Hand-over note after the visit to the toy importer.

They want a radio-controlled six-wheel swing-arm tank that shoots soaked gel beads, as next season's lead item for children of eight and up. Their present tank only drives and shoots; buyers now expect stunts.

- Volume: 100,000 a year.
- Size for the gift box, arms folded: at most 210 x 185 x 130 mm. Arms out, at most 250 mm long. Mass with battery at most 700 g.
- Driving: at least 1 m/s on a smooth floor, up a 10 degree ramp, and able to slide sideways in a drift.
- Arms: from one end of their travel to the other within 2 s, lifting the nose, and the nose stays up when the child lets go of the stick.
- Shooting: beads of 7 to 8 mm, 1.5 shots a second, a target 3 m away, muzzle energy below 0.08 J. A filling should be 20 g, poured from their bottle, whose spout is 18 mm across.
- Power: 3.7 V rechargeable pack, charged outside the toy from USB, 30 minutes of hard play. It may come out only with a tool.
- Lights that show on both flanks.
- Wet beads drip, so drips must not stop it. It is for indoors and dry paving.
- It falls off tables: 750 mm on to a hard floor, and the battery stays in.
- Their 2.4 GHz handset is supplied separately.
- Cost: 9 euros ex works, without the handset.

We would build it ourselves: a toy factory with a toolroom, plastic and rubber moulding, blow moulding, spraying and pad printing, ultrasonic welding, board assembly and hand assembly lines. Our regular suppliers do stamping, die casting, turned parts, wire and springs, fasteners, cut profiles, motors and cells.

---

I size everything at the 700 g limit, a weight of 6.9 N. My budget is 540 g, but the wheels are heavy and a sum of the parts points nearer 620 g.

**Sliding sideways on purpose**

Plain rubber tyres are the cheap choice. With six on the floor, the front and rear pairs must scrub sideways in every turn: 6.9 N x 2/3 x 0.8 friction x 55 mm = 0.20 N m. The drive sized below gives 0.11 N m of yaw when running, so plain tyres would overload the motors in every turn, let alone drift. I choose wheels with free rollers round the rim. In a 52 mm wheel, each roller's sleeve covers 47.6 degrees. One row of four leaves gaps; two rows, staggered by 45 degrees, just close the circle. That makes 48 rollers a tank, 4.8 million a year, so the roller is one simple piece: a PP core with TPE moulded over it, turning on a 2 mm steel pin. A frame and a plate close on the pins.

The wheels stand 55 mm apart, with 3 mm between them. The arm has the same length, so its tip wheel folds in between the other two.

**Three wheels from one motor**

A motor in each arm would need wires across a joint that turns 210 degrees. It would also thicken the arm from 8.7 to about 17 mm and push the width from 167 to 184 mm, nearly the whole of the allowance. Instead one 130-size brushed motor drives each side from inside the hull. The front axle runs through the arm's hollow journal, and three idlers between two equal gears take the drive to the tip. The odd number makes all three wheels turn the same way.

The reduction is 42/12 x 42/14 x 38/14 = 28.5. From 14,000 rpm that gives 491 rpm, or 1.3 m/s free. At 75% efficiency, a motor running at 1 mN m gives 0.021 N m a side. The ramp, with 5% rolling resistance, needs 6.9 x (0.17 + 0.05) x 26 mm / 2 = 0.020 N m. That is close, but stall is at 0.073.

Two 25 mm motors don't fit end to end between gearboxes 40 mm apart, so they lie side by side over the battery. The same gearbox, turned round, serves both sides, which saves a set of tools. The axles are 3 mm steel hexagons, headed and tapped, so each gear and wheel simply slides on. At the rear, an acetal bush runs in a fixed sleeve close to the wheel. Ribs behind the rear axles lead a side knock into the walls of the battery bay.

**Arms that hold without current**

With its arms forward, the tank puts about a third of its weight on the tips: 2.3 N x 55 mm = 0.13 N m. A plain spur train would rely on the motor's own friction to hold that. A single-start worm with a lead angle of 4.8 degrees holds it for nothing. One motor turns a cross shaft for both arms, at 36 x 4.5 x 3 = 486 to 1. The worm train keeps perhaps 30%, so the motor gives 0.146 N m running and 0.5 stalled. The full swing takes 1.2 s free and 1.6 s if loaded all the way.

What holds against gravity also holds against a child's hand, and then teeth break. So a sprung dog clutch on the cross shaft slips at about 0.24 to 0.35 N m at the arms, above the lifting load and below stall.

**One soft bead at a time**

Flywheels would have to pinch a water-soft bead that may be 7 or 8 mm across, and could shred it. I use air. A part-toothed gear draws a 14 mm piston back against a spring and lets it go, and about 2.6 cm³ of air pushes the bead down a smooth 7.5 mm barrel. A lobe on the wheel that turns it pulls the nozzle back to admit the next bead, so one motor does both jobs. The ratio is 3.6 x 5.2 x 5.4 = 101, about two shots a second. The sector needs 0.06 to 0.085 N m; the motor gives 0.076 running and 0.26 stalled, so only the end of each draw is above its rating. The piston's O-ring must be 50 Shore, because a harder ring would drag too much for this spring.

I expect 13 m/s and 0.017 J. From 80 mm up a level shot falls for 0.13 s, so it lands at 1.6 m. Arms 30 degrees below level raise the nose by 10 degrees, and then I expect about 5 m.

Beads must still roll to the breech with the nose up, so the trough falls at 15 degrees. That slope costs room under the dome: it holds about 35 beads, 7 g. A stirrer on the nozzle's slide breaks their arches at each shot.

**Shells, gears and wires**

At this volume the shells are moulded ABS with walls of 1.1 to 1.3 mm. The hull parts in the plane of the axles, so arms and sleeves drop into half-round seats and six screws close it from below. Most walls lean 0.6 to 1 degree and most deep bores 0.6; edges where mould halves shut on each other mostly lean 3 degrees or more. Gears are acetal. In several hard-worked pairs one partner is PA6, since acetal wears on itself; the wheel drive stays all acetal and needs its grease. The worm is brass, to carry heat away from the mesh.

The cost aim settles several choices: one motor type in all four places, no encoders or position sensors, moulded gears, and one gearbox design for both sides.

The supply is a protected 18650 pack of 1,500 mAh, low in the belly. Its door hooks in at the rear and takes one captive M2.5 screw. Two ribs stiffen the door, as it alone carries the cell. Each motor has its own 0.6 A resettable fuse. The slide switch carries only the controller's current and works a transistor for the rest. Different pin-outs have different connector families, so no lead fits where it does harm. No wire crosses a joint. The one lead to the turret comes through a raised pipe in a deck that is otherwise closed under the turret's foot, four drains empty the turret on to that deck, and the main board is to be varnished, with its sockets masked, which the model doesn't show yet.

The turret, pods, lenses and lamp boards go on the upper hull. The gearboxes, arms, switch and main board go in the lower one. The hull closes, then the battery and wheels go on. A wheel comes off with one screw. The main spring goes in from behind after the launcher's case is shut, so nobody has to close the case against its 6 N.

**Against the brief**

- Volume: mould cavities and line time for 100,000 a year have to be worked out.
- Size: met, at 187 x 167 x 114 mm with the cap shut (limit 210 x 185 x 130), and 227 mm long with the arms forward (limit 250).
- Mass: met by estimate, at 540 g budgeted and about 620 g summed from the parts, below 700.
- Speed and ramp: met by calculation, at 1.25 m/s with rolling resistance against 1, and on the ramp 0.020 N m a side against 0.073 at stall, narrowly within the motors' rating.
- Drift: the rollers allow it; its feel is to be tested.
- Arms: the time is met by calculation, about 1.6 s under load against 2. The worm should hold the nose up; with greased teeth and jolts that is to be tested.
- Rate of fire: met by calculation, about 2 a second against 1.5.
- Bead size: the 8.4 mm chamber takes 7 to 8 mm; their fit in the barrel is to be tested.
- Range: missed on the level, at 1.6 m. With the nose raised, 5 m is expected and to be tested. A level shot to 3 m would need over 3 m / 0.13 s = 23 m/s, more than three times the energy from a motor that is already above its rating at the end of each draw, so before release I must ask the importer whether reaching 3 m only with the nose raised will do.
- Muzzle energy: 0.017 J expected, to be tested.
- Filling: missed, 7 g against 20 g. I gave up volume for a floor that feeds. Before release the dome and hopper must grow taller to take the other 13 g, within the 16 mm left below the 130 mm limit; how much taller has to be worked out, and it puts more weight up high. The model still has the lower dome and hopper, which hold 7 g. Feeding with real, clinging beads is to be tested.
- Spout: met, the port is 20.5 mm against 18.
- Supply: met, 3.7 V. Charging: open; the pack unplugs to charge outside, but the USB lead for the box isn't in the model yet. The lead must end in the XT30 half that fits the pack, and its single-cell charger give 0.45 A up to 4.2 V. Any USB port can feed that, and 1,500 mAh takes about 4 hours.
- Running time: met by calculation. Four motors at 0.59 A plus lamps and radio take 2.5 A, which gives 36 minutes against 30. The 0.6 A fuses hold less when warm, so their rating must be worked out.
- Battery only with a tool: met, by the door's screw.
- Lights: four a side, tilted 14 degrees outward; how well they show past the wheels is to be tested.
- Handset: a 2.4 GHz receiver is on the board; pairing is to be tested.
- Drips: to be tested. The vents in the hood are open right under the barrel, and must be closed or roofed before release. The axles have no seals, so puddles are out.
- Fall: to be tested. I estimate that the door holds from 850 mm, and that the rear ribs bear a side knock of about 550 N. On one wheel's side, 6.9 N x 750 mm = 5.2 J needs 9 mm of give at that force, and the rollers' TPE is only 2 mm thick, so the ribs must be strengthened or the wheels cushioned.
- Cost: not costed; parts and labour must still be priced against the 9 euros. The shared motors, gearboxes and mouldings serve it.

design.py (build123d, millimetres) builds the pieces and their assembly, and ends with product, the parts list, where each made piece names the folder of its shop programs. Its other words: bodies: what moves as one, the first standing still; joins: how the copies of a body hold; joints: a tree, each at 0 in the pose drawn; stops: copies that meet at the end of a range; loops: pins that close a linkage; couples: gears, screws, belts and cables; followers: pushed along until they touch; rolls: how it runs on the floor; springs: their two ends; cables: drawn only; order: each copy with the way it comes from, and how far; show: about six seconds of the product at work; along: threaded on before the wire is fixed; limbs: a latch, tab or flap that bends as part of its piece; yearly: how many are made in a year; spec: the ratings, loads, sizes and flows of such a product; drives: what moves each axis; tools: tool points with their payload. Part 1 of 4:

FILE: design.py
"""Radio-controlled six-wheel swing-arm tank that puffs out gel beads. The nose points to -x, its left side is -y."""

import functools
import math

from build123d import *


ADD, CUT, COMMON = Mode.ADD, Mode.SUBTRACT, Mode.INTERSECT
SIDES = (-1, 1)  # left, right
CENTRE = [(0, 0)]

# Mouldings, screws and pins
WALL, CASE_WALL, SHROUD_WALL = 1.3, 1.1, 1.3
DRAFT, BORE_DRAFT = 1, 0.6
CORNER, RIB_ROOT = 0.6, 0.4  # radii inside the mouldings: between walls, and at the roots of ribs and bosses
SCREW_D, PILOT, CLEAR, BOSS, HEAD_ROOM = 2.3, 1.8, 2.5, 4.6, 5.6
PIN_D, PIN_SEAT, PIN_RUN, PIN_BOSS, PIN_END = 2, 2.02, 2.2, 4.2, 0.3  # the last is a pin's end play
THIN_RUN = 2.1  # the short bore of a thin gear, which would wobble with more play
SMALL_SCREW, SMALL_PILOT, SMALL_CLEAR, SMALL_HEAD_ROOM = 1.7, 1.35, 1.9, 3.5
SHUT_DRAFT = 3.5  # of a notch's edges, where a mould's halves shut on each other
GATE_WELL = 0.6  # so deep a gate is sunk, or given room, where another piece lies close by
STUD_D, STUD_HOLE, STUD_HEAD, STUD_TAIL = 2.1, 2.25, 3.4, 3  # studs that are heat-staked inside the dome

# Gears: involute, 20 degrees
FINE, MEDIUM, STOUT, COARSE, PRESSURE, BACKLASH = 0.5, 0.6, 0.7, 0.8, 20, 0.1

# 130 motor, to the FA-130 outline: flatted can, rear boss and front boss; its shaft is ordered to length
MOTOR_D, MOTOR_FLAT, MOTOR_L, MOTOR_SHAFT = 20.1, 15.1, 25, 7.5
MOTOR_TAIL, MOTOR_NOSE, MOTOR_TABS = (10, 2), (6.15, 1.6), [(-4.5, 5.8), (4.5, 5.8)]
SHAFT_D, KNURL_D, PINION_TEETH, PINION_L = 2, 2.06, 12, 4.5  # pinions and worm are pressed on the shaft's straight knurl

# Wheels: two rows of four rollers
WHEEL_R, WHEEL_PITCH, WHEEL_Y, ROW = 26, 55, 69.25, 7.25
ROLLERS, ROLLER_AT, ROLLER_L, CORE_L, CORE_D, ROLLER_PIN_L = 4, 19, 21, 24, 8.3, 28
DIMPLES, DIMPLE_AT, CORE_HUB_L = 6, 15, 12
BRACKET_R, BRACKET_H, WHEEL_HUB_L, WHEEL_WEB = 25.6, 4.3, 10, 1
WHEEL_SCREW_AT, WHEEL_PEG_AT, WHEEL_KEY_AT, WHEEL_WINDOW_AT, WHEEL_HUB_D = 21.2, 16.4, 5.4, 9.9, 6.4
AXLE_HEX, HUB_D, HUB_RUN, AXLE_HEAD = 3, 7, 7.25, (4.8, 1.2)  # wheel seat: 3 mm hexagon
AXLE_THREAD, AXLE_TAP_DRILL, AXLE_TAP_DEPTH, AXLE_DRILL_DEPTH = 2, 1.6, 6.5, 7.3  # M2, for the wheel's screw
AXLE_END = WHEEL_Y + WHEEL_HUB_L - 0.25
WHEEL_SEAT = WHEEL_Y - WHEEL_HUB_L
SLEEVE_D, SLEEVE_Y, SLEEVE_END, SLEEVE_BEARING, SLEEVE_RIB = 18, 32.6, 57, 7, (34, 35.2)

# Hull: the seam lies in the plane of the axles. Each block is a side view, a front view and perhaps a plan.
SEAM, BELLY, DECK, HALF_WIDTH, FENDER_TOP = WHEEL_R, 10, 50.5, 41.7, 47.7
FLANK = [(HALF_WIDTH - 0.6, 60), (HALF_WIDTH, SEAM)]
BILGE = [(38.5, BELLY), (41.4, 14), (HALF_WIDTH, SEAM)]
TAIL_PLAN = [(60, 36), (79, 36), (86.5, 29)]
BUMPER_PLAN = [(70, 23), (87.5, 23), (90.5, 16), (91.5, 6)]
UPPER_MIDDLE = {
    "nose": ([(-87.3, SEAM), (-87, 38), (-84.5, 40), (-75, 41.3), (-71, 44.8), (-55, 47.3), (-24, 47.3), (-23.5, SEAM)], [(27.5, 60), (28, SEAM)]),
    "hood": ([(-86.5, SEAM), (-86.2, 38.5), (-76, 43), (-66, 48.5), (-58, 50.4), (-40, 52), (-28, 52), (-26.5, 49), (-26, SEAM)], [(10, 53), (20, 46), (20.5, SEAM)]),
    "deck": ([(-30.5, SEAM), (-30, 52), (68, 52), (76, 46), (76.6, SEAM)], [(25, DECK), (40.1, 46), (40.4, SEAM)]),
    "tail": ([(66, SEAM), (66.5, 49), (78, 48), (85, 41), (86, SEAM)], [(29, 50), (34.5, 42), (35, SEAM)], TAIL_PLAN),
    "bumper": ([(78, SEAM), (78.3, 40), (85, 39), (90, 33), (90.95, 27.5), (91, SEAM)], [(21, 45), (21.5, SEAM)], BUMPER_PLAN),
}
UPPER_SIDE = {
    "front fender": ([(-90, SEAM), (-88, 39.3), (-75.5, FENDER_TOP), (-29.5, FENDER_TOP), (-26.5, 45), (-26, SEAM)], [(23.4, SEAM), (24, 60), *FLANK]),
    "shoulder": ([(-56, SEAM), (-55.5, 46.5), (-42, 51.2), (-26, 51.2), (-23, 49), (-22.5, SEAM)], [(14, SEAM), (14.3, 49), (17.5, 52), (26, 52), (28.2, 47), (28.5, SEAM)]),
    "rear fender": ([(31, SEAM), (33, 45), (40, 57), (70, 57), (73, 54), (77.2, SEAM)], [(32, SEAM), (32.6, 60), *FLANK]),
}
LOWER_MIDDLE = {
    "tub": ([(-87.3, SEAM), (-87, 20), (-77.4, 8), (74, 8), (77, 14), (77.2, SEAM)], BILGE),
    "tail": ([(66, SEAM), (66.3, 8), (77, 8), (85.5, 18), (86, SEAM)], [(31, BELLY), (34.7, 14), (35, SEAM)], TAIL_PLAN),
    "bumper": ([(78, SEAM), (78.2, 15), (86, 17), (90.6, 22), (90.95, 24.5), (91, SEAM)], [(21.2, 12), (21.5, SEAM)], BUMPER_PLAN),
}
LOWER_SIDE = {"toe": ([(-90, SEAM), (-89.6, 22), (-80, 13), (-70, 13), (-69.7, SEAM)], [(23.4, SEAM), (23.7, BELLY), *BILGE])}
SKIRT = [(-31.3, 20), (-31, 45.3), (-24, 45.3), (-19, 40.1), (8, 40.1), (18, 45.3), (35, 45.3), (35.3, 20)]
SKIRT_Y, SKIRT_BEVEL = 39.9, 3.5  # the bevel along its top falls so much for each millimetre outward
VENTS = [(-50, 7), (-46.5, 11), (-43, 11), (-39.5, 9), (-36, 6)]  # x, half length
GRILLE_X, GRILLE_Y, GRILLE_PITCH, GRILLE_BARS = -86.4, (28, 36.5), 1.6, 7
HOOD_SEAM, FENDER_RIVETS, SEAM_W, SEAM_DEPTH = [(-85, 10.3), (-70, 10.3), (-70, 22.5)], [(x, 36.8) for x in (45, 56, 67)], 0.7, 0.35
PORT_X, PORT_PITCH, PORT_Y, PORT_Z, PORT_D, PORT_BORE, PORT_TILT = -17, 13, 34.2, 50.8, 10.4, 8.3, 14
PORTS = [PORT_X + k * PORT_PITCH for k in range(4)]
POD = ([(-74.5, FENDER_TOP), (-69.8, 55), (-36.5, 56), (-30.7, FENDER_TOP)], [(28.6, FENDER_TOP), (30.6, 57), (40.2, 57), (41.3, FENDER_TOP)])
POD_SCREWS, POD_RIBS, POD_SLOTS = (-63.5, -41), 5, (-66, -39.5)
NOSE_ROLLER, NOSE_ROLLER_D, NOSE_ROLLER_L, NOSE_PIN_L = (-92, 31), 8.6, 9, 16
NOSE_WELL_D = 4.6  # the roller's ends are sunk for its gate
HULL_SCREWS = [(-80.5, 27.5, 32), (-27.5, 15.8, 41), (73, 27, 39)]  # x, y and the height at which the halves meet
PIVOT_BOSS_D, PIVOT_BOSS_Y = 20, 43.2
CRADLE_X, HOLD_DOWN_X = 33, (-33, 20)  # ribs that carry the drive cases, and ribs that hold them down
THRUST_X, THRUST_GAP = (WHEEL_PITCH - 4, WHEEL_PITCH + 4), 0.25  # ribs behind the rear axles' bosses lead a knock on the wheel into the battery bay

# Battery bay for an 18650 pack, switch and boards
CELL_D, CELL_L, CELL_X, CELL_Z = 18.5, 70, -18.7, 20.8  # the longest protected 18650
BAY_X, BAY_HALF, BAY_ROOF = (-19, 60), 9.7, 30.2
DOOR_X, DOOR_HALF, DOOR_T, DOOR_SCREW, DOOR_SEAT = (-29, 66), 11.2, 1.2, [(-24.5, 0)], 13.3
DOOR_RIB_Y, DOOR_RIB_T, DOOR_RIB_H, DOOR_RIB_GAP = 8.8, 1, 5, 1  # a rib on each side of the cell, which ends that gap short of the bay
HOOK_Y, HOOK_W, HOOK_REACH, KEEPER_T, INSERT_D, INSERT_L = 5, 5, 2.6, 0.5, 3.5, 4
PLUG_BAY, PLUG_X, PLUG_BODY, BAY_SLOT = (12, 15.6), 29, (13, 5.2, 10.2), (53.3, 59.4, 3.6, 15)  # the pack's XT30 plug lies in a pocket beside it
PLUG_OUT, PLUG_PITCH, LEAD_PADS = 7.5, 5, [(19.5, 0.6), (19.5, 5.2)]  # the last are where the socket's lead is soldered to the main board
SWITCH_X, SWITCH_Z, SWITCH_HOLES, SWITCH_THROW = 72.2, 17, 7.5, 3
BOARD_X, BOARD_Z, BOARD_L, BOARD_W, BOARD_T, BOARD_HOLES = 50.5, 37.5, 48, 35, 1.2, [(-19.5, 0), (0, -4.2)]
SOCKET_ROW = (-15.5, -8, 0, 7)
SERIES = {  # side-entry sockets: their pitch, the contacts' height over the board, and how far the mouth stands past its edge
    "JST PH": (2, 2.5, 0), "JST EH": (2.5, 2, 0.45), "Molex PicoBlade": (1.25, 1.8, -1.75), "JST ZH": (1.5, 1.9, 0),
}
SOCKETS = {  # the place on the main board's edge, the way that it faces, and the series: each pin-out has a series of its own
    "left motor": (SOCKET_ROW[0], BOARD_W / 2, 90, "JST PH"),
    "right motor": (SOCKET_ROW[0], -BOARD_W / 2, 270, "JST PH"),
    "swing motor": (SOCKET_ROW[1], -BOARD_W / 2, 270, "JST PH"),
    "launcher motor": (SOCKET_ROW[2], -BOARD_W / 2, 270, "JST EH"),
    "left lamps": (SOCKET_ROW[3], -BOARD_W / 2, 270, "Molex PicoBlade"),
    "right lamps": (SOCKET_ROW[3], BOARD_W / 2, 90, "Molex PicoBlade"),
    "switch": (BOARD_L / 2, -9.8, 0, "JST ZH"),
}
LAMP_Z, LAMP_T, LAMP_W, LAMP_SCREWS, LAMP_END = 41.4, 1, 8, (POD_SCREWS[1], 41), 51
LENS_Z, LENS_T = 43.6, 1.1

# Wheel drive, one unit used on both sides; z runs outward from the motor's face
DRIVE_Y, PLATE_T, DRIVE_FLOOR = 20, 1.2, 11.3
STEP_TEETH, IDLER_TEETH, AXLE_TEETH, FACE, STEP_L = (42, 14), 42, 38, 2.8, 6.1
LEVELS = (1.7, 4.9, 8.1)
STEP_X = FINE * sum(STEP_TEETH) / 2
IDLER_X = (-STEP_X - FINE * IDLER_TEETH, -STEP_X, STEP_X, STEP_X + FINE * IDLER_TEETH)
DRIVE_PINS = [(x, 0) for x in (*IDLER_X, 0)]
DRIVE_MOTOR_X = 11
DRIVE_MOTOR = (DRIVE_MOTOR_X, math.sqrt((FINE * (STEP_TEETH[0] + PINION_TEETH) / 2) ** 2 - (STEP_X - DRIVE_MOTOR_X) ** 2))
DRIVE_R, DRIVE_END_R, DRIVE_PIN_Z, DRIVE_PIN_L = 12.9, 11.9, -0.7, 14
DRIVE_SCREWS = [(a * 45.5, b * 9.9) for a in SIDES for b in SIDES]
AXLE_Y, ARM_HUB_Y = 25, 43.5  # where the axle gear's hub begins, and where the next hub on the axle does
END_FLOAT = 0.1  # at a gear's short hub, where its gate leaves a mark
TIP_AXLE_Y = ARM_HUB_Y + END_FLOAT + AXLE_HEAD[1]
DRIVE_RATIO = STEP_TEETH[0] / PINION_TEETH * STEP_TEETH[0] / STEP_TEETH[1] * AXLE_TEETH / STEP_TEETH[1]

# Swing arms; z runs outward from the case's inner face
ARM_Y, ARM_R, ARM_DEPTH, ARM_SWING = 43.5, 10.5, 7.5, 210
ARM_TEETH, ARM_IDLER_TEETH, ARM_FACE, ARM_LEVEL, ARM_PIN_L = 26, 28, 3.5, 2.8, 8
ARM_PINS = [(WHEEL_PITCH / 2 + k * FINE * ARM_IDLER_TEETH, 0) for k in (-1, 0, 1)]
ARM_SCREWS = [(6.8, -8), (20.5, 8), (48.2, -8)]
JOURNAL_D, JOURNAL_HEX, JOURNAL_GEAR_Y, JOURNAL_FACE, STOP_LUG = 11.4, 9.6, 33.2, 4, 4.4

# Swing gearbox: x from the cross shaft, y up, z to the left
JOURNAL_TEETH, CROSS_TEETH, CLUTCH_TEETH, WORM_WHEEL_TEETH = 36, 12, 45, (36, 10)
CROSS_X = -WHEEL_PITCH - STOUT * (JOURNAL_TEETH + CROSS_TEETH) / 2
CROSS_HEX, CROSS_HUB, CROSS_HUB_Y, CROSS_END, CROSS_RIB = 3, 6, 28.5, 37.4, (30.9, 32.8)
WORM_WHEEL_X = FINE * (CLUTCH_TEETH + WORM_WHEEL_TEETH[1]) / 2
WORM_PITCH_D, WORM_L, WORM_LEAD, WORM_GAP = 6, 10, math.pi * FINE, 0.82
WORM_Y = (FINE * WORM_WHEEL_TEETH[0] + WORM_PITCH_D) / 2
SWING_MOTOR_X, SWING_HALF, WORM_WHEEL_PIN_L = 22.6, 11.3, 20
SWING_SCREWS = [(9.5, -11.6), (6.5, 13.6), (28.5, -2.8)]
CLUTCH_Z, CLUTCH_FACE, DOG_FLANGE, SHIM_Z, SHIM_T = 2.5, 4.5, 1.6, -9.2, 0.5
DOGS, DOG_H, DOG_LAND, DOG_ANGLE = 6, 0.8, 0.7, 35
SWING_RATIO = WORM_WHEEL_TEETH[0] * CLUTCH_TEETH / WORM_WHEEL_TEETH[1] * JOURNAL_TEETH / CROSS_TEETH

# Turret: an egg, in rows of height, front, rear, half width and fullness
RIM, EGG_X = 81, 30
DOME = [(RIM, -28, 83, 38.3, 2.7), (85, -25.8, 82, 37.8, 2.7), (89, -20.5, 79.6, 36.5, 2.65), (93, -13, 76, 34.2, 2.6), (97, -3.6, 70.8, 30.4, 2.5), (100, 5, 65.2, 25.8, 2.4), (102.5, 15, 58, 19, 2.25), (103.8, 25, 49.5, 11.5, 2)]
BOWL = [(RIM, -28, 83, 38.3, 2.7), (75, -26.6, 82.2, 37.6, 2.7), (68, -23.2, 80.2, 36.4, 2.7), (61, -18.5, 77, 34.3, 2.7), (55, -13.6, 72.2, 30.1, 2.7), (DECK, -10, 66.5, 25, 2.7)]
FILL_X, FILL_BORE, COLLAR_D, COLLAR_TOP, COLLAR_FOOT_D = 37, 20.6, 23.2, 108.3, 29
HINGE, HINGE_HALF, HINGE_PIN_L, CAP_OPEN, KNUCKLE_R, STRAP_T = (55, 106), 7, 22, 170, 2.2, 3
RING_GAP = 0.78  # squeezes an O-ring of 1 mm cord at each end of the cap's knuckle
CATCH_HALF, CATCH_BEAD, CATCH_Z, CATCH_ROOT, CATCH_SLIT = 3.5, 0.25, 1.1, 7, 1  # the cap's tongue snaps over a bead on the collar
SHIELD = [(-18.5, 6.6), (-14.5, 9), (-8.5, 9.6), (6, 9.2), (9.5, 13), (18.2, 6.4)]
SHIELD_TOP, SHIELD_BEVEL = [(-19, 95.3), (0, 101.8), (19, 104.3)], (1.8, 0.7)  # the bevel's width and depth
TRIM_Y, TRIM_W, TRIM_SEAT, TRIM_STUDS, TRIM_STAKE = 15.7, 5.4, 93.1, (-17.5, -11), 85.5
TRIM = [(-3.5, 96.2), (-20.8, 95.7), (-27, 82.4), (-24.2, 82.4), (-19.2, TRIM_SEAT), (-8.5, TRIM_SEAT), (-3.5, 95)]
LIP = [(-20, 10), (-28.6, 10), (-28.6, 19.5), (-27, 21.2), (-18, 22)]
PANEL = [(4, 38.6), (13, 34), (26, 30.6), (40, 29.6), (53, 29.2), (62, 29.8), (68, 34.5)]
PANEL_FOOT, PANEL_T, PANEL_STUDS, PANEL_STAKE = 83.3, 1.2, [(30, 32), (48, 31)], 91
PANEL_LINES = [[(1.8, 19), (2.2, 16.9), (13, 16), (16, 18), (33, 18), (37, 19.6), (45, 19.6), (52.5, 14.5), (54, 12.5)], [(18, 16), (43, 16)]]
PANEL_HOLLOW = [(6.5, 19.2), (9.5, 22.6), (24, 22.3), (24, 20.8), (21.5, 19.4)]
SERRATION_X, SERRATION_PITCH, SERRATIONS = 11, 6.6, 8
DOME_SCREWS = [(x, s * y) for x, y in ((-8, 23), (72.5, 16)) for s in SIDES]
DECK_SCREWS, LEAD_HOLE, LEAD_BORE, STANDPIPE = [(4, 12), (10, -9.5), (56, 10)], (22.5, -14), 8.2, 10
DRAINS = [(26.7, 30.3, 23.2, 26.6), (26.7, 30.3, -26.6, -23.2), (-12, -8.7, -2.5, 2.5), (65.2, 68.5, -2.5, 2.5)]  # at the turret's foot
FOOT_SEAT = DECK + 3.3

# Barrel shroud: x as the tank's, y up from the bore, z outward from its seam
BARREL_Z, MUZZLE_X, SHROUD_HALF = 80, -92, 9.7
SHROUD = ([(-87, 0), (-86.8, 6), (-83, 11), (-16.4, 11), (-16, 0)], [(-9.4, 0), (-9.3, 5.2), (-3.7, SHROUD_HALF), (2.2, SHROUD_HALF), (6.3, 5.4), (6.4, 0)])
ROOT_BLOCK = ([(-32, 0), (-31.5, 8), (-18, 8), (-17.8, 0)], [(0, 0), (0.2, 6.5), (9, 6.5), (14.8, 3.6), (15, 0)], [(-31, -2), (-15, -2), (-15, 17), (-26, 17), (-31, 9.5)])
SHROUD_SCREWS, SHROUD_SEAT, SHROUD_PEG_X, SHROUD_BANDS = [(-23.5, 9), (-72, -6.7)], 2.5, -20.3, (-67.5, -76, -82.5)
SHROUD_RIBS = (-34, -56)
RAIL_PADS = [(-71.5, -68), (-64, -55), (-50.5, -41), (-35, -31)]
TUBE_D, TUBE_WALL, TUBE_L = 9.525, 1, 77  # 3/8 inch tube, bore 7.5 for soft beads of 7 to 8, smooth to the muzzle
BLEED_D, BLEED_AT = 4, 28  # so far along the barrel the piston's air is spent, and a cross hole lets air in behind the bead

# A stroke of 2.6 cm3 sends a bead off at about 13 m/s, with 0.017 J, twice a second: 1.6 m level, 5 m with the nose raised on the arms.
# Launcher, lying flat in the turret; z from the bore
FEED_X, FEED_TILT, CHUTE, BREECH_X, BREECH_D, CHAMBER_D = -3.5, 20, (9, 8.6), (-19, 3.2), 11.4, 8.4  # the chute falls to the chamber from the right
RUBBER_X, RUBBER_BORE, RUBBER_LIP = (-13.7, -8.7), 7.6, 6.7
NOZZLE_X, NOZZLE_D, TAB_X, NOZZLE_TAB, TAB_END, TAPPET_STROKE = (-9, 6.7), 7.9, 3.5, 1.4, -7.8, 9.6
CYLINDER_X, CYLINDER_L, CYLINDER_BORE, CYLINDER_D, SPIGOT_X, SPIGOT_D = 18, 23.8, 14, 16.8, 2, 5.4
BUFFER_BORE, BUFFER_T = 5, 2
PISTON_X, PISTON_L, PISTON_D, PISTON_BORE = CYLINDER_X + BUFFER_T, 29, 9, 6.6
SPRING_SEAT_X, GUIDE_BLOCK, GUIDE_SCREW = 68, 6.4, [(71.5, 0)]
SEAL, SEAL_SQUEEZE, SEAL_X = (10.5, 2), 0.28, 2.5  # an O-ring of 50 Shore, which drags 3 N; its place behind the piston's face
SECTOR_TEETH, SECTOR_KEPT, SECTOR_WHEEL_TEETH, MIDDLE_TEETH, CROWN_TEETH, LAUNCH_PINION_TEETH = 16, 5, 54, (52, 10), (36, 10), 10
RACK_Y, RACK_FACE, PICK_UP, SECTOR_HEX = 5.5, 4, 1.8, 5  # the rack's last tooth waits so far before the sector's axis, on the line of action
SECTOR_LEAD = 180 - 3.5 * 360 / SECTOR_WHEEL_TEETH
CAM_AT, CAM_W, CAM_H, CAM_AHEAD = 11, 2, 2.2, (61, 111)  # the lobe holds the feed open for 50 degrees, and shuts it 15 before the piston flies
SECTOR = (49, RACK_Y + COARSE * SECTOR_TEETH / 2)
MIDDLE = (SECTOR[0], SECTOR[1] - MEDIUM * (SECTOR_WHEEL_TEETH + MIDDLE_TEETH[1]) / 2)
CROWN = (MIDDLE[0] - 6, MIDDLE[1] - math.sqrt((FINE * (MIDDLE_TEETH[0] + CROWN_TEETH[1]) / 2) ** 2 - 6**2))
PAWL, PAWL_SPRING_Y, PAWL_SPRING_X = (27.7, 21.4), 16.5, (22, 28.6)
LAUNCH_PINS, LAUNCH_PIN_Z, LAUNCH_PIN_L = [SECTOR, MIDDLE, CROWN, PAWL], -19.5, 24
LAUNCH_MOTOR_X, LAUNCH_FLOOR, LAUNCH_CEILING, WELL_CEILING = 29.5, -17.8, 8.6, 3.4
WHEEL_LEVEL, WHEEL_FACE, MIDDLE_LEVEL, CROWN_LEVEL, HUB_TOP = -14.9, 3.1, -11.4, -4.5, -2
TAPPET_T, TAPPET_X, TAPPET_BAR, TAPPET_ROD, TAPPET_SPRING_X = 2.5, 1.9, (-3.2, -0.3), (4, -16), (6.5, 27)
TAPPET_WAY = (1.4, 64.7, -3.65, 7)
TAPPET_RELIEF = 0.3  # off its front and off the sector's boss, so that the nozzle seats on the rubber before the tappet meets the tray
STIRRER_Y, STIRRER_T, STIRRER_L, STIRRER_TOP = 21.5, 2.2, 8, 13
LAUNCH_SCREWS, LAUNCH_FEET, LID_EAR = [(-6, -12.2), (17.3, 12.2), (36, 31), (57, -26.5)], [(5, 1.5), (38, 16), (57, -3)], 1.3
LAUNCH_RATIO = CROWN_TEETH[0] / LAUNCH_PINION_TEETH * MIDDLE_TEETH[0] / CROWN_TEETH[1] * SECTOR_WHEEL_TEETH / MIDDLE_TEETH[1]

# Hopper: a trough to the right of the launcher, whose valley falls to the chute even with the nose raised by 10 degrees; z from the bore
VALLEY_Y, VALLEY_Z, HOPPER_FALL, HOPPER_CROSS_FALL, HOPPER_FOOT = 11.2, -0.3, 15, 7, 9.9  # the valley's height is that at the chute
HOPPER = [(-8, VALLEY_Y), (-7, 15), (3, 29), (16, 31), (29, 28), (44, 21), (50, 10), (48, -4), (40, -16), (20, -16), (8, -8), (4.5, VALLEY_Y)]
HOPPER_HUMP = [(11.35, -5), (11, 5.4), (5.3, 11.1), (-20, 14.2), (-20, -5)]  # front view of the floor over the cylinder
HOPPER_PEGS = [((10, 0), LAUNCH_CEILING + CASE_WALL), ((40, 20), WELL_CEILING + CASE_WALL)]

# Coil springs: wire, outside, active coils, free length, fitted length
MAIN_SPRING = (0.55, 6, 30, 78, SPRING_SEAT_X - PISTON_X - 2)  # 6.1 to 9.3 N: with the seal's drag, 0.06 to 0.085 N m at the sector
TAPPET_SPRING = (0.3, 3.2, 26, 28.5, TAPPET_SPRING_X[1] - TAPPET_SPRING_X[0])  # 0.9 to 2 N: long and soft, so that it lasts
PAWL_SPRING = (0.25, 3, 7, 9, PAWL_SPRING_X[1] - PAWL_SPRING_X[0])
CLUTCH_SPRING = (0.7, 7.7, 6, 22.5, CLUTCH_Z - SHIM_Z - SHIM_T)


# Sketches
def polar(r, angle, at=(0, 0)):
    return (at[0] + r * math.cos(math.radians(angle)), at[1] + r * math.sin(math.radians(angle)))


def bearing(a, b):
    return math.degrees(math.atan2(b[1] - a[1], b[0] - a[0]))


def mirrored(half):
    """An outline or a set of spots, completed across y = 0."""
    return [*half, *[(x, -y) for x, y in reversed(half)]]


def sense(points):
    return math.copysign(1, sum(a[0] * b[1] - a[1] * b[0] for a, b in zip(points, points[1:] + points[:1])))


def inset(points, by, opening=None):
    """An outline moved inward; its closing edge by `opening`, if that is given."""
    way, lines, corners = sense(points), [], []
    for k, (a, b) in enumerate(zip(points, points[1:] + points[:1])):
        nx, ny = polar(way, bearing(a, b) + 90)
        lines.append((nx, ny, nx * a[0] + ny * a[1] + (opening if opening is not None and k == len(points) - 1 else by)))
    for (a, b, c), (d, e, f) in zip(lines[-1:] + lines, lines):
        corners.append(((c * e - b * f) / (a * e - b * d), (a * f - c * d) / (a * e - b * d)))
    return corners


def polygon(points, r=0):
    with BuildSketch() as outline:
        Polygon(*points[:: int(sense(points))], align=None)
        if r:
            fillet(outline.vertices(), r)
    return outline.sketch


def rect(x0, x1, y0, y1, r=0):
    return polygon([(x0, y0), (x1, y0), (x1, y1), (x0, y1)], r)


def hexagon(flats, turn=0, master=False):
    """With a master flat, which takes one corner off askew, it fits in one way only."""
    corners = [Vector(polar(flats / math.sqrt(3), turn + 60 * k)) for k in range(6)]
    if master:
        corners[:1] = [corners[0] + (corners[k] - corners[0]) * share for k, share in ((-1, 0.2), (1, 0.45))]
    return polygon([(corner.X, corner.Y) for corner in corners])


def belt(circles, grow=0):
    """The outline that a belt takes round circles (x, y, r), given anticlockwise."""
    normals = [bearing(a, b) - math.degrees(math.acos((a[2] - b[2]) / math.dist(a[:2], b[:2]))) for a, b in zip(circles, circles[1:] + circles[:1])]
    with BuildSketch() as outline:
        with BuildLine():
            for k, (circle, following) in enumerate(zip(circles, circles[1:] + circles[:1])):
                start, sweep = normals[k - 1], (normals[k] - normals[k - 1]) % 360
                ThreePointArc(*[polar(circle[2] + grow, start + sweep * f, circle) for f in (0, 0.5, 1)])
                Line(polar(circle[2] + grow, normals[k], circle), polar(following[2] + grow, normals[k], following))
        make_face()
    return outline.sketch


def stroke(path, width):
    """A line of even width along a path."""
    ways = [bearing(a, b) for a, b in zip(path, path[1:])]
    bends = [(point, (a + b) / 2, width / 2 / math.cos(math.radians(b - a) / 2)) for point, a, b in zip(path, ways[:1] + ways, ways + ways[-1:])]
    return polygon([polar(r, way + 90, point) for point, way, r in bends] + [polar(r, way - 90, point) for point, way, r in reversed(bends)])


def motor_outline(grow=0, at=(0, 0)):
    with BuildSketch() as outline:
        with Locations(at):
            Circle(MOTOR_D / 2 + grow)
            Rectangle(2 * MOTOR_D, MOTOR_FLAT + 2 * grow, mode=COMMON)
    return outline.sketch


def involute(angle):
    return math.tan(angle) - angle


def half_tooth(module, count, r):
    """Half the angle that a tooth takes at radius r, in degrees."""
    base = module * count / 2 * math.cos(math.radians(PRESSURE))
    return math.degrees((math.pi * module - BACKLASH) / (2 * module * count) + involute(math.radians(PRESSURE)) - involute(math.acos(min(base / r, 1))))


def gear(module, count, kept=None, rounded=0):
    """A spur gear with a tooth on +x. A sector keeps that tooth and those that follow it clockwise."""
    pitch = module * count / 2
    root, tip = pitch - 1.25 * module, pitch + module
    foot = max(pitch * math.cos(math.radians(PRESSURE)), root)
    foot = root if foot < root + 0.3 * module else foot
    angles, edges = [-360 * k / count for k in range(kept or count)], []
    for angle, following in zip(angles, angles[1:] + [-360]):
        spot = lambda r, side, centre=angle: polar(r, centre + side * half_tooth(module, count, r))
        for side in SIDES:
            edges.append(Edge.make_three_point_arc(spot(foot, side), spot(0.55 * foot + 0.45 * tip, side), spot(tip, side)))
            if foot > root:
                edges.append(Edge.make_line(spot(root, side), spot(foot, side)))
        edges.append(Edge.make_line(spot(tip, 1), spot(tip, -1)))
        edges.append(Edge.make_three_point_arc(spot(root, -1), polar(root, (angle + following) / 2), spot(root, 1, following)))
    face = Face(Wire.combine(edges)[0])
    if rounded:
        face = face.fillet_2d(rounded, [corner for corner in face.vertices() if math.hypot(corner.X, corner.Y) < root + 0.01])
    return face if face.normal_at().Z > 0 else -face


def meshed(turn, count, other, way):
    """How a gear of `other` teeth is turned, if it lies in direction `way` of a gear of `count` teeth that is turned by `turn`."""
    return way + 180 + 180 / other + (way - turn) * count / other


# Features, each made on the part that is being built
def pad(outline, z0, z1, mode=ADD, draft=DRAFT):
    """A sketch drawn at z0 and extruded to z1, narrowing by its draft."""
    solid = extrude(outline, abs(z1 - z0), dir=(0, 0, 1), taper=draft, mode=Mode.PRIVATE)
    add((solid if (solid.center().Z > 0) == (z1 > z0) else solid.mirror(Plane.XY)).moved(Pos(0, 0, z0)), mode=mode)


def post(spots, d, z0, z1, mode=ADD, draft=BORE_DRAFT):
    """Round bosses or holes, d across at z0, narrowing toward z1."""
    height, stand = abs(z1 - z0), dict(rotation=(0 if z1 > z0 else 180, 0, 0), align=(Align.CENTER, Align.CENTER, Align.MIN), mode=mode)
    with Locations(*[(x, y, z0) for x, y in spots]):
        if draft:
            Cone(d / 2, d / 2 - height * math.tan(math.radians(draft)), height, **stand)
        else:
            Cylinder(d / 2, height, **stand)


def hole(spots, d, z0, z1, lead=0):
    """Straight cored holes from z0 to z1, with a lead-in at z0."""
    post(spots, d, z0, z1, CUT, 0)
    if lead:
        post(spots, d + 2 * lead, z0, z0 + math.copysign(lead, z1 - z0), CUT, 45)


def pilot(spots, z0, z1, d=PILOT):
    """Cored holes in which tapping screws form their threads."""
    post(spots, d + 0.04, z0, z1, CUT)
    post(spots, d + 0.6, z0, z0 + math.copysign(0.35, z1 - z0), CUT, 45)


def studs(spots, top, foot, staked):
    """Studs that pass the dome down to `foot`: as they are staked, or with the tails that they are moulded with."""
    post(spots, STUD_D, top, foot if staked else foot - STUD_TAIL)
    if staked:
        waist = STUD_D - (2 * (top - foot) + STUD_TAIL) * math.tan(math.radians(BORE_DRAFT))
        post(spots, STUD_HEAD, foot, foot - STUD_TAIL * (waist / STUD_HEAD) ** 2, draft=0)


def deep_hole(spots, d, z0, z1, lead=0):
    """Cored holes that are d across at z1, and open by their draft toward z0, with a lead-in there."""
    post(spots, d, z1, z0, CUT, -BORE_DRAFT)
    if lead:
        post(spots, d + 2 * lead + 2 * abs(z1 - z0) * math.tan(math.radians(BORE_DRAFT)), z0, z0 + math.copysign(lead + 0.1, z1 - z0), CUT, 45)


def turned(profile, mode=ADD, axis=Axis.Z):
    """A profile of (r, z) revolved about z, or of (x, r) about x."""
    revolve(Plane.XZ * polygon(profile), axis, mode=mode)


def hex_bore(flats, z0, waist, z1, turn=0, master=False):
    """A hexagon hole that is closest at its waist, with draft and a lead-in toward each end."""
    for end in {z0, z1} - {waist}:
        mouth = flats + 2 * abs(end - waist) * math.tan(math.radians(BORE_DRAFT))
        pad(hexagon(mouth, turn, master), end, waist, CUT, BORE_DRAFT)
        pad(hexagon(mouth + 0.4, turn, master), end, end + math.copysign(0.4, waist - end), CUT, 35)


def engrave(outlines, body, depth, aside=0):
    """Sinks outlines into the top of a body, to an even depth; with `aside`, into the flank that faces -y as well."""
    floor = body.moved(Pos(0, aside, -depth))
    z0, z1 = body.bounding_box().min.Z, body.bounding_box().max.Z
    add([extrude(o.moved(Pos(0, 0, z0 + 1)), z1 - z0, dir=(0, 0, 1), mode=Mode.PRIVATE).cut(floor) for o in outlines], mode=CUT)


def lies(edge, spans):
    """Whether an edge lies within spans of x, y and z; one value stands for the plane there."""
    box = edge.bounding_box()
    limits = {axis.upper(): sorted(span) if isinstance(span, tuple) else (span - 0.02, span + 0.02) for axis, span in spans.items()}
    return all(low <= getattr(box.min, axis) and getattr(box.max, axis) <= high for axis, (low, high) in limits.items())


def round_corners(r, *places, but=None):
    """Rounds the inside corners of 60 degrees or more that lie in these places, each given by its spans."""
    sides = {edge: [] for edge in edges() if any(lies(edge, place) for place in places) and not (but and lies(edge, but))}
    for face in faces():
        for edge in face.edges():
            if edge in sides:
                sides[edge].append((face.normal_at(edge @ 0.5), edge % 0.5))
    fillet([edge for edge, ((a, along), *others) in sides.items() if any(a.cross(b).dot(along) < 0 and a.dot(b) < 0.5 for b, _ in others)], r)


def dish(inner, outer, z0, z1, depth):
    """Cores a gear's web from both faces."""
    for z, way in ((z0, 1), (z1, -1)):
        turned([(inner, z), (outer, z), (outer - 0.3, z + way * depth), (inner + 0.3, z + way * depth)], CUT)


# Bodies that several pieces are cut from
def rod(d, a, b):
    """A round bar from point a to point b."""
    return Solid.make_cylinder(d / 2, math.dist(a, b), Plane(a, z_dir=Vector(b) - Vector(a)))


def facets(side, front, plan=None, wall=0):
    """A faceted block from its side view, front view and plan. It stands on the edge that closes each view; with a wall, its room, open there."""
    opening = -1 if wall else 0
    foot, crown = side[0][1], side[1][1]
    with BuildPart() as block:
        extrude(Plane.XZ * polygon(inset(side, wall, opening)), 60, both=True)
        extrude(Plane.YZ * polygon(inset(front, wall, opening)), 120, both=True, mode=COMMON)
        if plan:
            way = math.copysign(1, crown - foot)
            pad(polygon(inset(plan, wall)), foot - 2 * way, foot + 36 * way, COMMON)
    return block.part


def across(half):
    """A front view from its right half, which is given from the middle outward."""
    return [*[(-y, z) for y, z in reversed(half)], *half]


@functools.cache
def hull_body(upper, wall=0):
    """The skin of a hull half, or the room in it."""
    middle, side = (UPPER_MIDDLE, UPPER_SIDE) if upper else (LOWER_MIDDLE, LOWER_SIDE)
    with BuildPart() as body:
        for profile, front, *plan in middle.values():
            add(facets(profile, across(front), plan and mirrored(plan[0]), wall))
        for profile, front in side.values():
            block = facets(profile, front, wall=wall)
            add([block, block.mirror(Plane.XZ)])
    return body.part


def egg_outline(z, front, rear, half, fullness):
    middle, count = max(EGG_X, (front + rear) / 2), 20
    spots = [polar(1, 360 * k / count) for k in range(count)]
    spots = [(c / (reach := (abs(c) ** fullness + abs(s) ** fullness) ** (1 / fullness)), s / reach) for c, s in spots]
    points = [(middle + c * (rear - middle if c > 0 else middle - front), half * s, z) for c, s in spots]
    return Wire([Edge.make_spline(points, periodic=True, parameters=list(range(count + 1)))])


@functools.cache
def egg(top, wall=0):
    """The skin of the dome or the bowl, lofted through its rows; with a wall, the room in it (a negative one swells it)."""
    rows = DOME if top else BOWL
    (_, front, rear, half, _), height = rows[0], rows[-1][0] - RIM
    along = lambda x: EGG_X + (x - EGG_X) * (1 - 1.2 * wall / (rear - EGG_X))
    rows = [(RIM + (z - RIM) * (1 - wall / abs(height)), along(x0), along(x1), y * (1 - wall / half) - (0 if top else 0.25 * wall * (z - RIM) / height), n) for z, x0, x1, y, n in rows]
    if wall:
        z, x0, x1, y, n = rows[0]
        rows[0] = (z - math.copysign(0.3, height), x0, x1, y, n)
    return Solid.make_loft([egg_outline(*row) for row in rows])


# Hull
def hull_seats():
    """The seats in the seam for the arms' journals and the rear sleeves."""
    seats = ((-WHEEL_PITCH, JOURNAL_D + 0.3, 37), (WHEEL_PITCH, SLEEVE_D + 0.2, SLEEVE_RIB[0] - 0.5))
    return [rod(d, (x, s * y, SEAM), (x, s * (PIVOT_BOSS_Y + 1), SEAM)) for x, d, y in seats for s in SIDES]


def nose_pin_way(side):
    x, z = NOSE_ROLLER
    return rod(PIN_D - 0.05, (x, side * NOSE_ROLLER_L / 2, z), (x, side * 60, z))


def cross_bearings():
    return [rod(CROSS_HUB + 0.2, (CROSS_X, s * (CROSS_RIB[0] - 1), SEAM), (CROSS_X, s * (CROSS_RIB[1] + 1), SEAM)) for s in SIDES]


def pivot_bosses(way):
    """Half rings round the arms' journals, on the half of the hull that lies that way from the seam."""
    with BuildPart() as bosses:
        add([rod(PIVOT_BOSS_D, (-WHEEL_PITCH, s * (HALF_WIDTH - 1), SEAM), (-WHEEL_PITCH, s * 45, SEAM)) for s in SIDES])
        pad(rect(-80, -30, -PIVOT_BOSS_Y, PIVOT_BOSS_Y), SEAM, SEAM + way * PIVOT_BOSS_D, COMMON)
    return bosses.part


def rib(x0, x1, y0, y1, free, root):
    """A rib of that size at its free edge, which thickens toward its root."""
    grow = abs(root - free) * math.tan(math.radians(BORE_DRAFT))
    (x0, x1), (y0, y1) = sorted((x0, x1)), sorted((y0, y1))
    pad(rect(x0 - grow, x1 + grow, y0 - grow, y1 + grow), root, free, draft=BORE_DRAFT)


def port_crown(side):
    """All that lies above the slanted mouths of one side's light ports."""
    plane = Plane((0, side * PORT_Y, PORT_Z), x_dir=(1, 0, 0), z_dir=(0, *polar(1, 90 - side * PORT_TILT)))
    return extrude(plane * rect(-40, 40, -8, 8), 8, mode=Mode.PRIVATE)


def make_upper_hull():
    skin = hull_body(True)
    ports = [(x, s * PORT_Y) for x in PORTS for s in SIDES]
    with BuildPart() as inside:
        for x, y, z in HULL_SCREWS:
            post(mirrored([(x, y)]), BOSS + 0.3, z + 16, z)
        for x in LAMP_SCREWS:
            post(mirrored([(x, PORT_Y)]), BOSS + 0.2, 57, LAMP_Z + LAMP_T)
        for s in SIDES:
            rib(CROSS_X - 4.4, -WHEEL_PITCH - DRIVE_END_R, s * (CROSS_RIB[0] + 0.3), s * (CROSS_RIB[1] - 0.3), SEAM, FENDER_TOP)
            x, y, _ = HULL_SCREWS[0]
            rib(x - 1.8, x + 1.8, s * (y - 3.6), s * y, 38.6, FENDER_TOP)  # ties the front boss to the fender's wall
            for x in HOLD_DOWN_X:
                rib(x - 0.6, x + 0.6, s * 22, s * 28, SEAM + DRIVE_R + 0.05, 52)
        rib(-38.4, -37.1, -9, 9, SEAM + WORM_Y + MOTOR_FLAT / 2 + CASE_WALL + 0.2, 52)
        add(hull_body(True, WALL / 2), mode=COMMON)
    with BuildPart() as tubes:
        post(ports, PORT_D + 0.2, LENS_Z + LENS_T, 54)
        add([port_crown(s) for s in SIDES], mode=CUT)
    with BuildPart() as skirt:
        extrude(Plane.XZ.offset(-SKIRT_Y) * polygon(SKIRT), 8, dir=(0, 1, -SKIRT_BEVEL))
        add(facets([(-40, SEAM), (-40, 50), (40, 50), (40, SEAM)], [(SKIRT_Y + 0.35, SEAM), (SKIRT_Y - 0.05, 60), *FLANK]), mode=COMMON)
    x, z = NOSE_ROLLER
    lug = facets([(x - 3.4, SEAM), (x - 3.2, z + 1.5), (x - 1.2, z + 3.4), (-86.6, z + 5), (-86.4, SEAM)], [(4.7, SEAM), (4.9, 40), (7.9, 40), (8.1, SEAM)])
    with BuildPart() as hull:
        add([skin, tubes.part])
        add(hull_body(True, WALL), mode=CUT)
        round_corners(CORNER, *[dict(x=(-89, -29), y=(s * (HALF_WIDTH - 2), s * (HALF_WIDTH - 1.2))) for s in SIDES])
        round_corners(CORNER, *[dict(x=(-29, 35), y=(s * 38.7, s * 38.9)) for s in SIDES])
        round_corners(CORNER, *[dict(x=(34, 76), y=(s * (HALF_WIDTH - 2), s * (HALF_WIDTH - 1.2))) for s in SIDES])
        round_corners(CORNER, *[dict(x=(-89, -51), y=(s * 24.6, s * 25.1)) for s in SIDES])
        round_corners(CORNER, *[dict(x=(34, 74), y=(s * 33.6, s * 33.9)) for s in SIDES])
        add([skirt.part, skirt.part.mirror(Plane.XZ), lug, lug.mirror(Plane.XZ), pivot_bosses(1)])
        lines = []
        for s in SIDES:
            slats = [GRILLE_X + k * GRILLE_PITCH for k in range(GRILLE_BARS)]
            with BuildSketch(mode=Mode.PRIVATE) as grille:
                add([rect(x, x + SEAM_W, s * GRILLE_Y[0], s * GRILLE_Y[1]) for x in slats])
                add([rect(slats[0], slats[-1] + SEAM_W, s * y - SEAM_W / 2, s * y + SEAM_W / 2) for y in GRILLE_Y])
            lines += [grille.sketch, stroke([(x, s * y) for x, y in HOOD_SEAM], SEAM_W)]
            lines += [rect(-83.5, -78.5, s * 13, s * 21.5), rect(-77.3, -76.6, s * 12, s * 22.5)]  # headlamps
            lines += [rect(41, 69.5, s * 39.2, s * 39.8), rect(61, 61.7, s * 34, s * 38.2)]  # seams on the rear fenders
            lines += [rect(79 + k * 2, 79.8 + k * 2, s * 8, s * 24) for k in range(3)]  # louvres in the tail
        engrave(lines, skin, SEAM_DEPTH)
        post([(-81, s * y) for s in SIDES for y in (15.3, 19.2)], 2.8, 39.5, 40.9, draft=20)
        post(mirrored(FENDER_RIVETS), 3.2, 57, 57 - SEAM_DEPTH, CUT, 20)
        post(mirrored(FENDER_RIVETS), 2.3, 56.5, 57.3, draft=20)
        for x, half in VENTS:
            pad(rect(x - 0.65, x + 0.65, -half, half, 0.6), 48, 53, CUT, 0)
        add(inside.part)
        hole(ports, PORT_BORE, 44, 54)
        for x, y, z in HULL_SCREWS:
            pilot(mirrored([(x, y)]), z, z + 7.2)
        pilot(mirrored([(LAMP_SCREWS[1], PORT_Y)]), LAMP_Z + LAMP_T, LAMP_Z + 6.6)
        hole(mirrored([(x, PORT_Y) for x in POD_SCREWS]) + DECK_SCREWS, CLEAR, LAMP_Z, DECK + 1)
        post([LEAD_HOLE], LEAD_BORE + 2.1, DECK, DECK + 3)  # the deck is shut but for this standpipe, which passes a JST EH plug
        deep_hole([LEAD_HOLE], LEAD_BORE, DECK - 2, DECK + 3)
        for s in SIDES:  # hidden under the pods
            pad(rect(POD_SCREWS[0] + 4, POD_SCREWS[1] - 4, s * 31, s * 38.5, 2), FENDER_TOP - 2, FENDER_TOP + 1, CUT, 0)
        add([*hull_seats(), *cross_bearings(), *[nose_pin_way(s) for s in SIDES]], mode=CUT)
    return hull.part


BAY = [(BAY_X[0], -BAY_HALF), (BAY_X[1], -BAY_HALF), (BAY_X[1], PLUG_BAY[1]), PLUG_BAY, (PLUG_BAY[0], BAY_HALF), (BAY_X[0], BAY_HALF)]
DOOR_EDGE = PLUG_BAY[1] + DOOR_HALF - BAY_HALF
DOOR = [(DOOR_X[0], -DOOR_HALF), (DOOR_X[1], -DOOR_HALF), (DOOR_X[1], DOOR_HALF), (BAY_X[1] + 2, DOOR_EDGE), (PLUG_BAY[0] - 2, DOOR_EDGE), (PLUG_BAY[0] - 10, DOOR_HALF), (DOOR_X[0], DOOR_HALF)]

def make_lower_hull():
    switch_screws, insert_z = mirrored([(SWITCH_X, SWITCH_HOLES)]), DOOR_SEAT + KEEPER_T
    board_screws = [(BOARD_X + x, y) for x, y in BOARD_HOLES]
    stop_x, stop_z = polar(STOP_LUG / 2, ARM_SWING + 90, polar(9.2, ARM_SWING, (-WHEEL_PITCH, SEAM)))
    with BuildPart() as saddle:
        rib(-38.4, -37.1, -9, 9, SEAM, BELLY)
        extrude(Plane.XZ * belt(SWING_OUTLINE, 0.05).moved(Pos(CROSS_X, SEAM)), 12, both=True, mode=CUT)
    with BuildPart() as inside:
        add(saddle.part)
        for s in SIDES:
            rib(CROSS_X - 4.4, -WHEEL_PITCH - DRIVE_END_R, s * (CROSS_RIB[0] + 0.3), s * (CROSS_RIB[1] - 0.3), SEAM, BELLY)
            rib(WHEEL_PITCH + DRIVE_END_R, 70, s * 26.4, s * 27.6, SEAM, BELLY)
            rib(WHEEL_PITCH - SLEEVE_D / 2 - 2, WHEEL_PITCH + SLEEVE_D / 2 + 2, s * SLEEVE_RIB[0], s * SLEEVE_RIB[1], SEAM, BELLY)  # the rear sleeve's inner seat
            rib(-54, -48, s * (SWING_HALF + 0.1), s * (SWING_HALF + 1.2), 21, BELLY)
            for x in (-CRADLE_X, CRADLE_X):
                rib(x - 0.6, x + 0.6, s * 18, s * 35, SEAM - DRIVE_R, BELLY)
                rib(x - 0.6, x + 0.6, s * (DRIVE_Y + DRIVE_FLOOR + CASE_WALL + 0.1), s * 35, 17, BELLY)
            rib(-CRADLE_X - 0.6, -CRADLE_X + 0.6, s * 18, s * (DRIVE_Y - 0.1), 17, BELLY)
            rib(CROSS_X - 0.6, CROSS_X + 0.6, s * (CROSS_END + 0.3), s * HALF_WIDTH, SEAM, BELLY)  # keeps the cross shaft and its pinions in
            rib(-WHEEL_PITCH + 8.3, -WHEEL_PITCH + 10.7, s * 37.7, s * HALF_WIDTH, SEAM - STOP_LUG / 2, BELLY)  # the arm's stops
            rib(stop_x, stop_x + 1.6, s * 37.7, s * HALF_WIDTH, stop_z, BELLY)
        add(hull_body(False, WALL / 2), mode=COMMON)
    with BuildPart() as outside:
        pad(rect(-100, 0, -50, 50), BELLY, SEAM - 1, draft=0)
        add(hull_body(False, WALL / 2), mode=CUT)
    with BuildPart() as wells:
        for x, y, z in HULL_SCREWS:
            post(mirrored([(x, y)]), HEAD_ROOM + 2.2, BELLY + 1, z + 1)
        add(outside.part, mode=CUT)
    x, z = NOSE_ROLLER
    lug = facets([(x - 3.4, SEAM), (x - 3, 24.5), (-86.6, 21), (-86.4, SEAM)], [(4.7, SEAM), (4.9, 18), (7.9, 18), (8.1, SEAM)])
    with BuildPart() as hull:
        add(hull_body(False))
        add(hull_body(False, WALL), mode=CUT)
        round_corners(CORNER, *[dict(x=x, y=(s * 30, s * (HALF_WIDTH - 1))) for x in ((-89, -78), (73, 76)) for s in SIDES])
        add([inside.part, lug, lug.mirror(Plane.XZ), pivot_bosses(-1)])
        add(wells.part)
        pad(polygon(inset(DOOR, -WALL), 2), BELLY + 1, BELLY + DOOR_T + CASE_WALL, draft=0)
        pad(polygon(inset(BAY, -CASE_WALL), 1.5), BELLY + 1, BAY_ROOF + CASE_WALL)
        round_corners(CORNER, dict(x=(BAY_X[0] - 2, BAY_X[1] + 2), y=(-11, PLUG_BAY[1] + 1.2), z=BELLY + DOOR_T + CASE_WALL))
        for x in THRUST_X:
            rib(x - 0.6, x + 0.6, THRUST_GAP - DRIVE_Y, DRIVE_Y - THRUST_GAP, BAY_ROOF + 0.5, BELLY + 1)
            round_corners(RIB_ROOT, dict(x=(x - 1, x + 1), y=(-DRIVE_Y, DRIVE_Y), z=(BELLY + DOOR_T + CASE_WALL, BAY_ROOF + 0.5)))
        round_corners(RIB_ROOT, dict(x=(-77, 68), z=BELLY + WALL))
        for s in SIDES:  # a drive motor's back lies against each of these
            back = MOTOR_L - DRIVE_Y + 0.15
            rib(-s * DRIVE_MOTOR_X - 2.3, -s * DRIVE_MOTOR_X + 2.3, -s * back, -s * (back + 1.4), SEAM + DRIVE_MOTOR[1] - MOTOR_TAIL[0] / 2 - 0.25, BAY_ROOF + 0.5)
        post(DOOR_SCREW, 10.2, BELLY + 1, insert_z + WALL)
        post(DOOR_SCREW, 6.7, insert_z, insert_z + INSERT_L + 2.3)
        post(switch_screws, BOSS, BELLY + 1, SWITCH_Z)
        post(board_screws, BOSS, BAY_ROOF + 0.5, BOARD_Z)
        pad(polygon(inset(DOOR, -0.15), 2), BELLY, BELLY + DOOR_T, CUT, 0)
        pad(rect(DOOR_X[0] - 0.15 - GATE_WELL, DOOR_X[0], -1.5, 1.5), BELLY, BELLY + DOOR_T, CUT, 0)  # room for the door's gate
        pad(polygon(BAY, 1), BELLY + DOOR_T, BAY_ROOF, CUT)
        round_corners(CORNER, dict(x=BAY_X, y=(-BAY_HALF, PLUG_BAY[1]), z=BAY_ROOF))
        wall, plug_top = PLUG_BAY[1] + 0.3, BELLY + DOOR_T + PLUG_BODY[2] + 0.3
        for y0, y1 in ((-6, -BAY_HALF - 0.3), (5.6, wall)):  # the cell's end stops
            rib(CELL_X + CELL_L + 0.4, CELL_X + CELL_L + 1.5, y0, y1, plug_top, BAY_ROOF + 0.5)
        for x, y, z in ((PLUG_X - PLUG_OUT - 1.4, 14.2, 13), (PLUG_X - 4, 13.6, plug_top), (PLUG_X + 9, 13.6, plug_top), (PLUG_X + PLUG_BODY[0] + 0.3, 14.2, 13)):  # the plug's nest
            rib(x, x + 1.1, y, wall, z, BAY_ROOF + 0.5)
        post(DOOR_SCREW, 8, BELLY + DOOR_T, insert_z, CUT, 3)
        hole(DOOR_SCREW, INSERT_D - 0.05, insert_z, insert_z + INSERT_L + 1.2, 0.2)
        for y in (-HOOK_Y, HOOK_Y):  # the door's hooks reach through these
            pad(rect(DOOR_X[1] - 4.5, DOOR_X[1] + 0.15, y - HOOK_W / 2 - 0.2, y + HOOK_W / 2 + 0.2), BELLY + 1, BELLY + 3, CUT, 0)
        pilot(switch_screws, SWITCH_Z, SWITCH_Z - 6)
        pilot(board_screws, BOARD_Z, BOARD_Z - 5.4)
        pad(rect(*BAY_SLOT, 0.5), BAY_ROOF - 0.5, BAY_ROOF + 2, CUT, 0)  # the board's lead comes through here, socket and all
        pad(rect(SWITCH_X - 1.7, SWITCH_X + 1.7, -1.6 - SWITCH_THROW / 2, 1.6 + SWITCH_THROW / 2), BELLY - 1, BELLY + 2, CUT, 0)
        for wx, wy, wz in HULL_SCREWS:
            spots = mirrored([(wx, wy)])
            post(spots, HEAD_ROOM, BELLY, wz - WALL, CUT)
            hole(spots, CLEAR, wz - 2, wz + 1)
            post(spots, BOSS + 0.6, wz + 1, wz, CUT, 12)
        add([*hull_seats(), *cross_bearings()], mode=CUT)
    return hull.part


def hook_rooms():
    """The room under each of the door's hooks, which the hull's belly takes."""
    x, top = DOOR_X[1] - 0.1, DOOR_T + CASE_WALL + 0.1
    return [Solid.make_box(HOOK_REACH + 1, HOOK_W + 0.4, top, Plane((x, y - HOOK_W / 2 - 0.2, 0))) for y in (-HOOK_Y, HOOK_Y)]


def make_battery_door():
    """Hooked in at the rear, and held at the front by one screw, which a keeper washer holds captive. Two ribs stiffen it under the cell."""
    seat, under = DOOR_SEAT - BELLY, DOOR_T + CASE_WALL + 0.1
    with BuildPart() as door:
        pad(polygon(DOOR, 2), 0, DOOR_T, draft=3)
        for y in (-DOOR_RIB_Y, DOOR_RIB_Y):
            rib(BAY_X[0] + DOOR_RIB_GAP, BAY_X[1] - DOOR_RIB_GAP, y - DOOR_RIB_T / 2, y + DOOR_RIB_T / 2, DOOR_T + DOOR_RIB_H, DOOR_T)
        round_corners(RIB_ROOT, dict(z=DOOR_T))
        post(DOOR_SCREW, 7.7, DOOR_T, seat, draft=3)
        post(DOOR_SCREW, 5.4, 0, seat - CASE_WALL, CUT, 3)
        hole(DOOR_SCREW, 2.8, 0, seat)
        for y in (-HOOK_Y, HOOK_Y):
            pad(rect(DOOR_X[1] - 1.4, DOOR_X[1] - 0.1, y - HOOK_W / 2, y + HOOK_W / 2), DOOR_T, under, draft=0)
            pad(rect(DOOR_X[1] - 1.4, DOOR_X[1] + HOOK_REACH, y - HOOK_W / 2, y + HOOK_W / 2), under, under + CASE_WALL, draft=3)
        for k in range(5):  # finger grip
            pad(rect(-16 + 2 * k, -15 + 2 * k, -5, 5), 0, 0.3, CUT, 10)
    return door.part


@functools.cache
def make_right_pod():
    spots, skin = [(x, PORT_Y) for x in POD_SCREWS], facets(*POD)
    (rear_x, rear_z), (foot_x, foot_z) = POD[0][2:]
    with BuildPart() as pod:
        add(skin)
        add(facets(*POD, wall=WALL), mode=CUT)
        post(spots, BOSS, 54.7, FENDER_TOP)
        pilot(spots, FENDER_TOP, FENDER_TOP + 6.3)
        engrave([polygon([(x - 0.75, 28.7), (x + 0.75, 28.7), (x + 0.55, 30.7), (x + 0.55, 34), (x - 0.55, 34), (x - 0.55, 30.7)]) for x in POD_SLOTS], skin, SEAM_DEPTH, aside=0.3)
        engrave([rect(-69, -37.5, 38.7, 39.3)], skin, SEAM_DEPTH)
        for k in range(POD_RIBS):  # steps down the rear slope
            x, z = rear_x + (foot_x - rear_x) * (k + 0.9) / (POD_RIBS + 0.6), rear_z + (foot_z - rear_z) * (k + 0.9) / (POD_RIBS + 0.6)
            pad(rect(x - 0.7, x + 0.35, 30.8, 40), z - 0.9, z + 0.35, draft=2)
    return pod.part


def make_left_pod():
    with BuildPart() as pod:
        add(make_right_pod().mirror(Plane.XZ))
    return pod.part


def make_lens_strip():
    """Four lenses, shut in between the light ports and the lamp board. The origin is the middle of the row."""
    spots = [(x - sum(PORTS) / 4, 0) for x in PORTS]
    with BuildPart() as strip:
        pad(rect(spots[0][0] - 4.6, spots[-1][0] + 4.6, -4.3, 4.3, 2), 0, LENS_T, draft=2)
        post(spots, PORT_BORE - 0.15, LENS_T, 10)
        post([(s * PORT_PITCH, 0) for s in SIDES], 2, 0, LAMP_Z + LAMP_T - LENS_Z, draft=3)  # feet on the lamp board
        add(port_crown(1).moved(Pos(0, -PORT_Y, 0.15 - LENS_Z)), mode=CUT)
        post(spots, PORT_BORE - 2.2, 0, 2.6, CUT, 3)
        post(spots, PORT_BORE - 2.4, 10, 3.7, CUT)
        with Locations(*[(x, y, 2.7) for x, y in spots]):
            Sphere(2.7, arc_size1=10, align=None)
    return strip.part


def make_nose_roller():
    half, r = NOSE_ROLLER_L / 2, NOSE_ROLLER_D / 2
    with BuildPart() as roller:
        with BuildSketch(Plane.XZ):
            with BuildLine():
                ThreePointArc((r - 1.5, -half), (r, 0), (r - 1.5, half))
                Polyline((r - 1.5, half), (PIN_RUN / 2, half), (PIN_RUN / 2, -half), (r - 1.5, -half))
            make_face()
        revolve(axis=Axis.Z)
        for s in SIDES:
            post(CENTRE, NOSE_WELL_D, s * half, s * (half - GATE_WELL), CUT, 5)
    return roller.part


def make_main_board():
    with BuildPart() as board:
        pad(rect(-BOARD_L / 2, BOARD_L / 2, -BOARD_W / 2, BOARD_W / 2, 1), 0, BOARD_T, draft=0)
        hole(BOARD_HOLES, 2.7, 0, BOARD_T)
    return board.part


def make_lamp_board():
    with BuildPart() as board:
        pad(rect(LAMP_SCREWS[0] - 3.5, LAMP_END, -LAMP_W / 2, LAMP_W / 2, 1), 0, LAMP_T, draft=0)
        hole([(x, 0) for x in LAMP_SCREWS], 2.7, 0, LAMP_T)
    return board.part


# Wheels
def pin_beds(z):
    """The four roller pins' beds in the plane of a row."""
    half = (ROLLER_PIN_L + PIN_END) / 2
    return [rod(PIN_SEAT, (ROLLER_AT, -half, z), (ROLLER_AT, half, z)).rotate(Axis.Z, 360 * k / ROLLERS) for k in range(ROLLERS)]


def brackets(z, way):
    """One half of a row's four brackets, rounded away from the row's plane at z."""
    with BuildSketch(Plane.XZ) as rim:
        with BuildLine():
            ThreePointArc((BRACKET_R, z), (BRACKET_R - 0.9, z + way * 2.8), (BRACKET_R - 3.4, z + way * BRACKET_H))
            Polyline((BRACKET_R - 3.4, z + way * BRACKET_H), (0, z + way * BRACKET_H), (0, z), (BRACKET_R, z))
        make_face()
    revolve(rim.sketch, Axis.Z)
    with PolarLocations(0, ROLLERS, 45):
        post([(BRACKET_R + 0.4, 0)], 2.4, z + way * BRACKET_H, z, CUT, 3)
        pad(rect(20, 27, -0.9, 0.9), z + way * BRACKET_H, z + way * (BRACKET_H - 0.9), CUT, 10)


def roller_windows(z0, z1):
    half = CORE_L / 2 + 0.15 + abs(z1 - z0) * math.tan(math.radians(DRAFT))
    with BuildSketch() as window:
        with BuildLine():
            ThreePointArc((14.5, -half), (11.4, 0), (14.5, half))
            Polyline((14.5, half), (30, half), (30, -half), (14.5, -half))
        make_face()
    with PolarLocations(0, ROLLERS):
        pad(window.sketch, z0, z1, CUT)
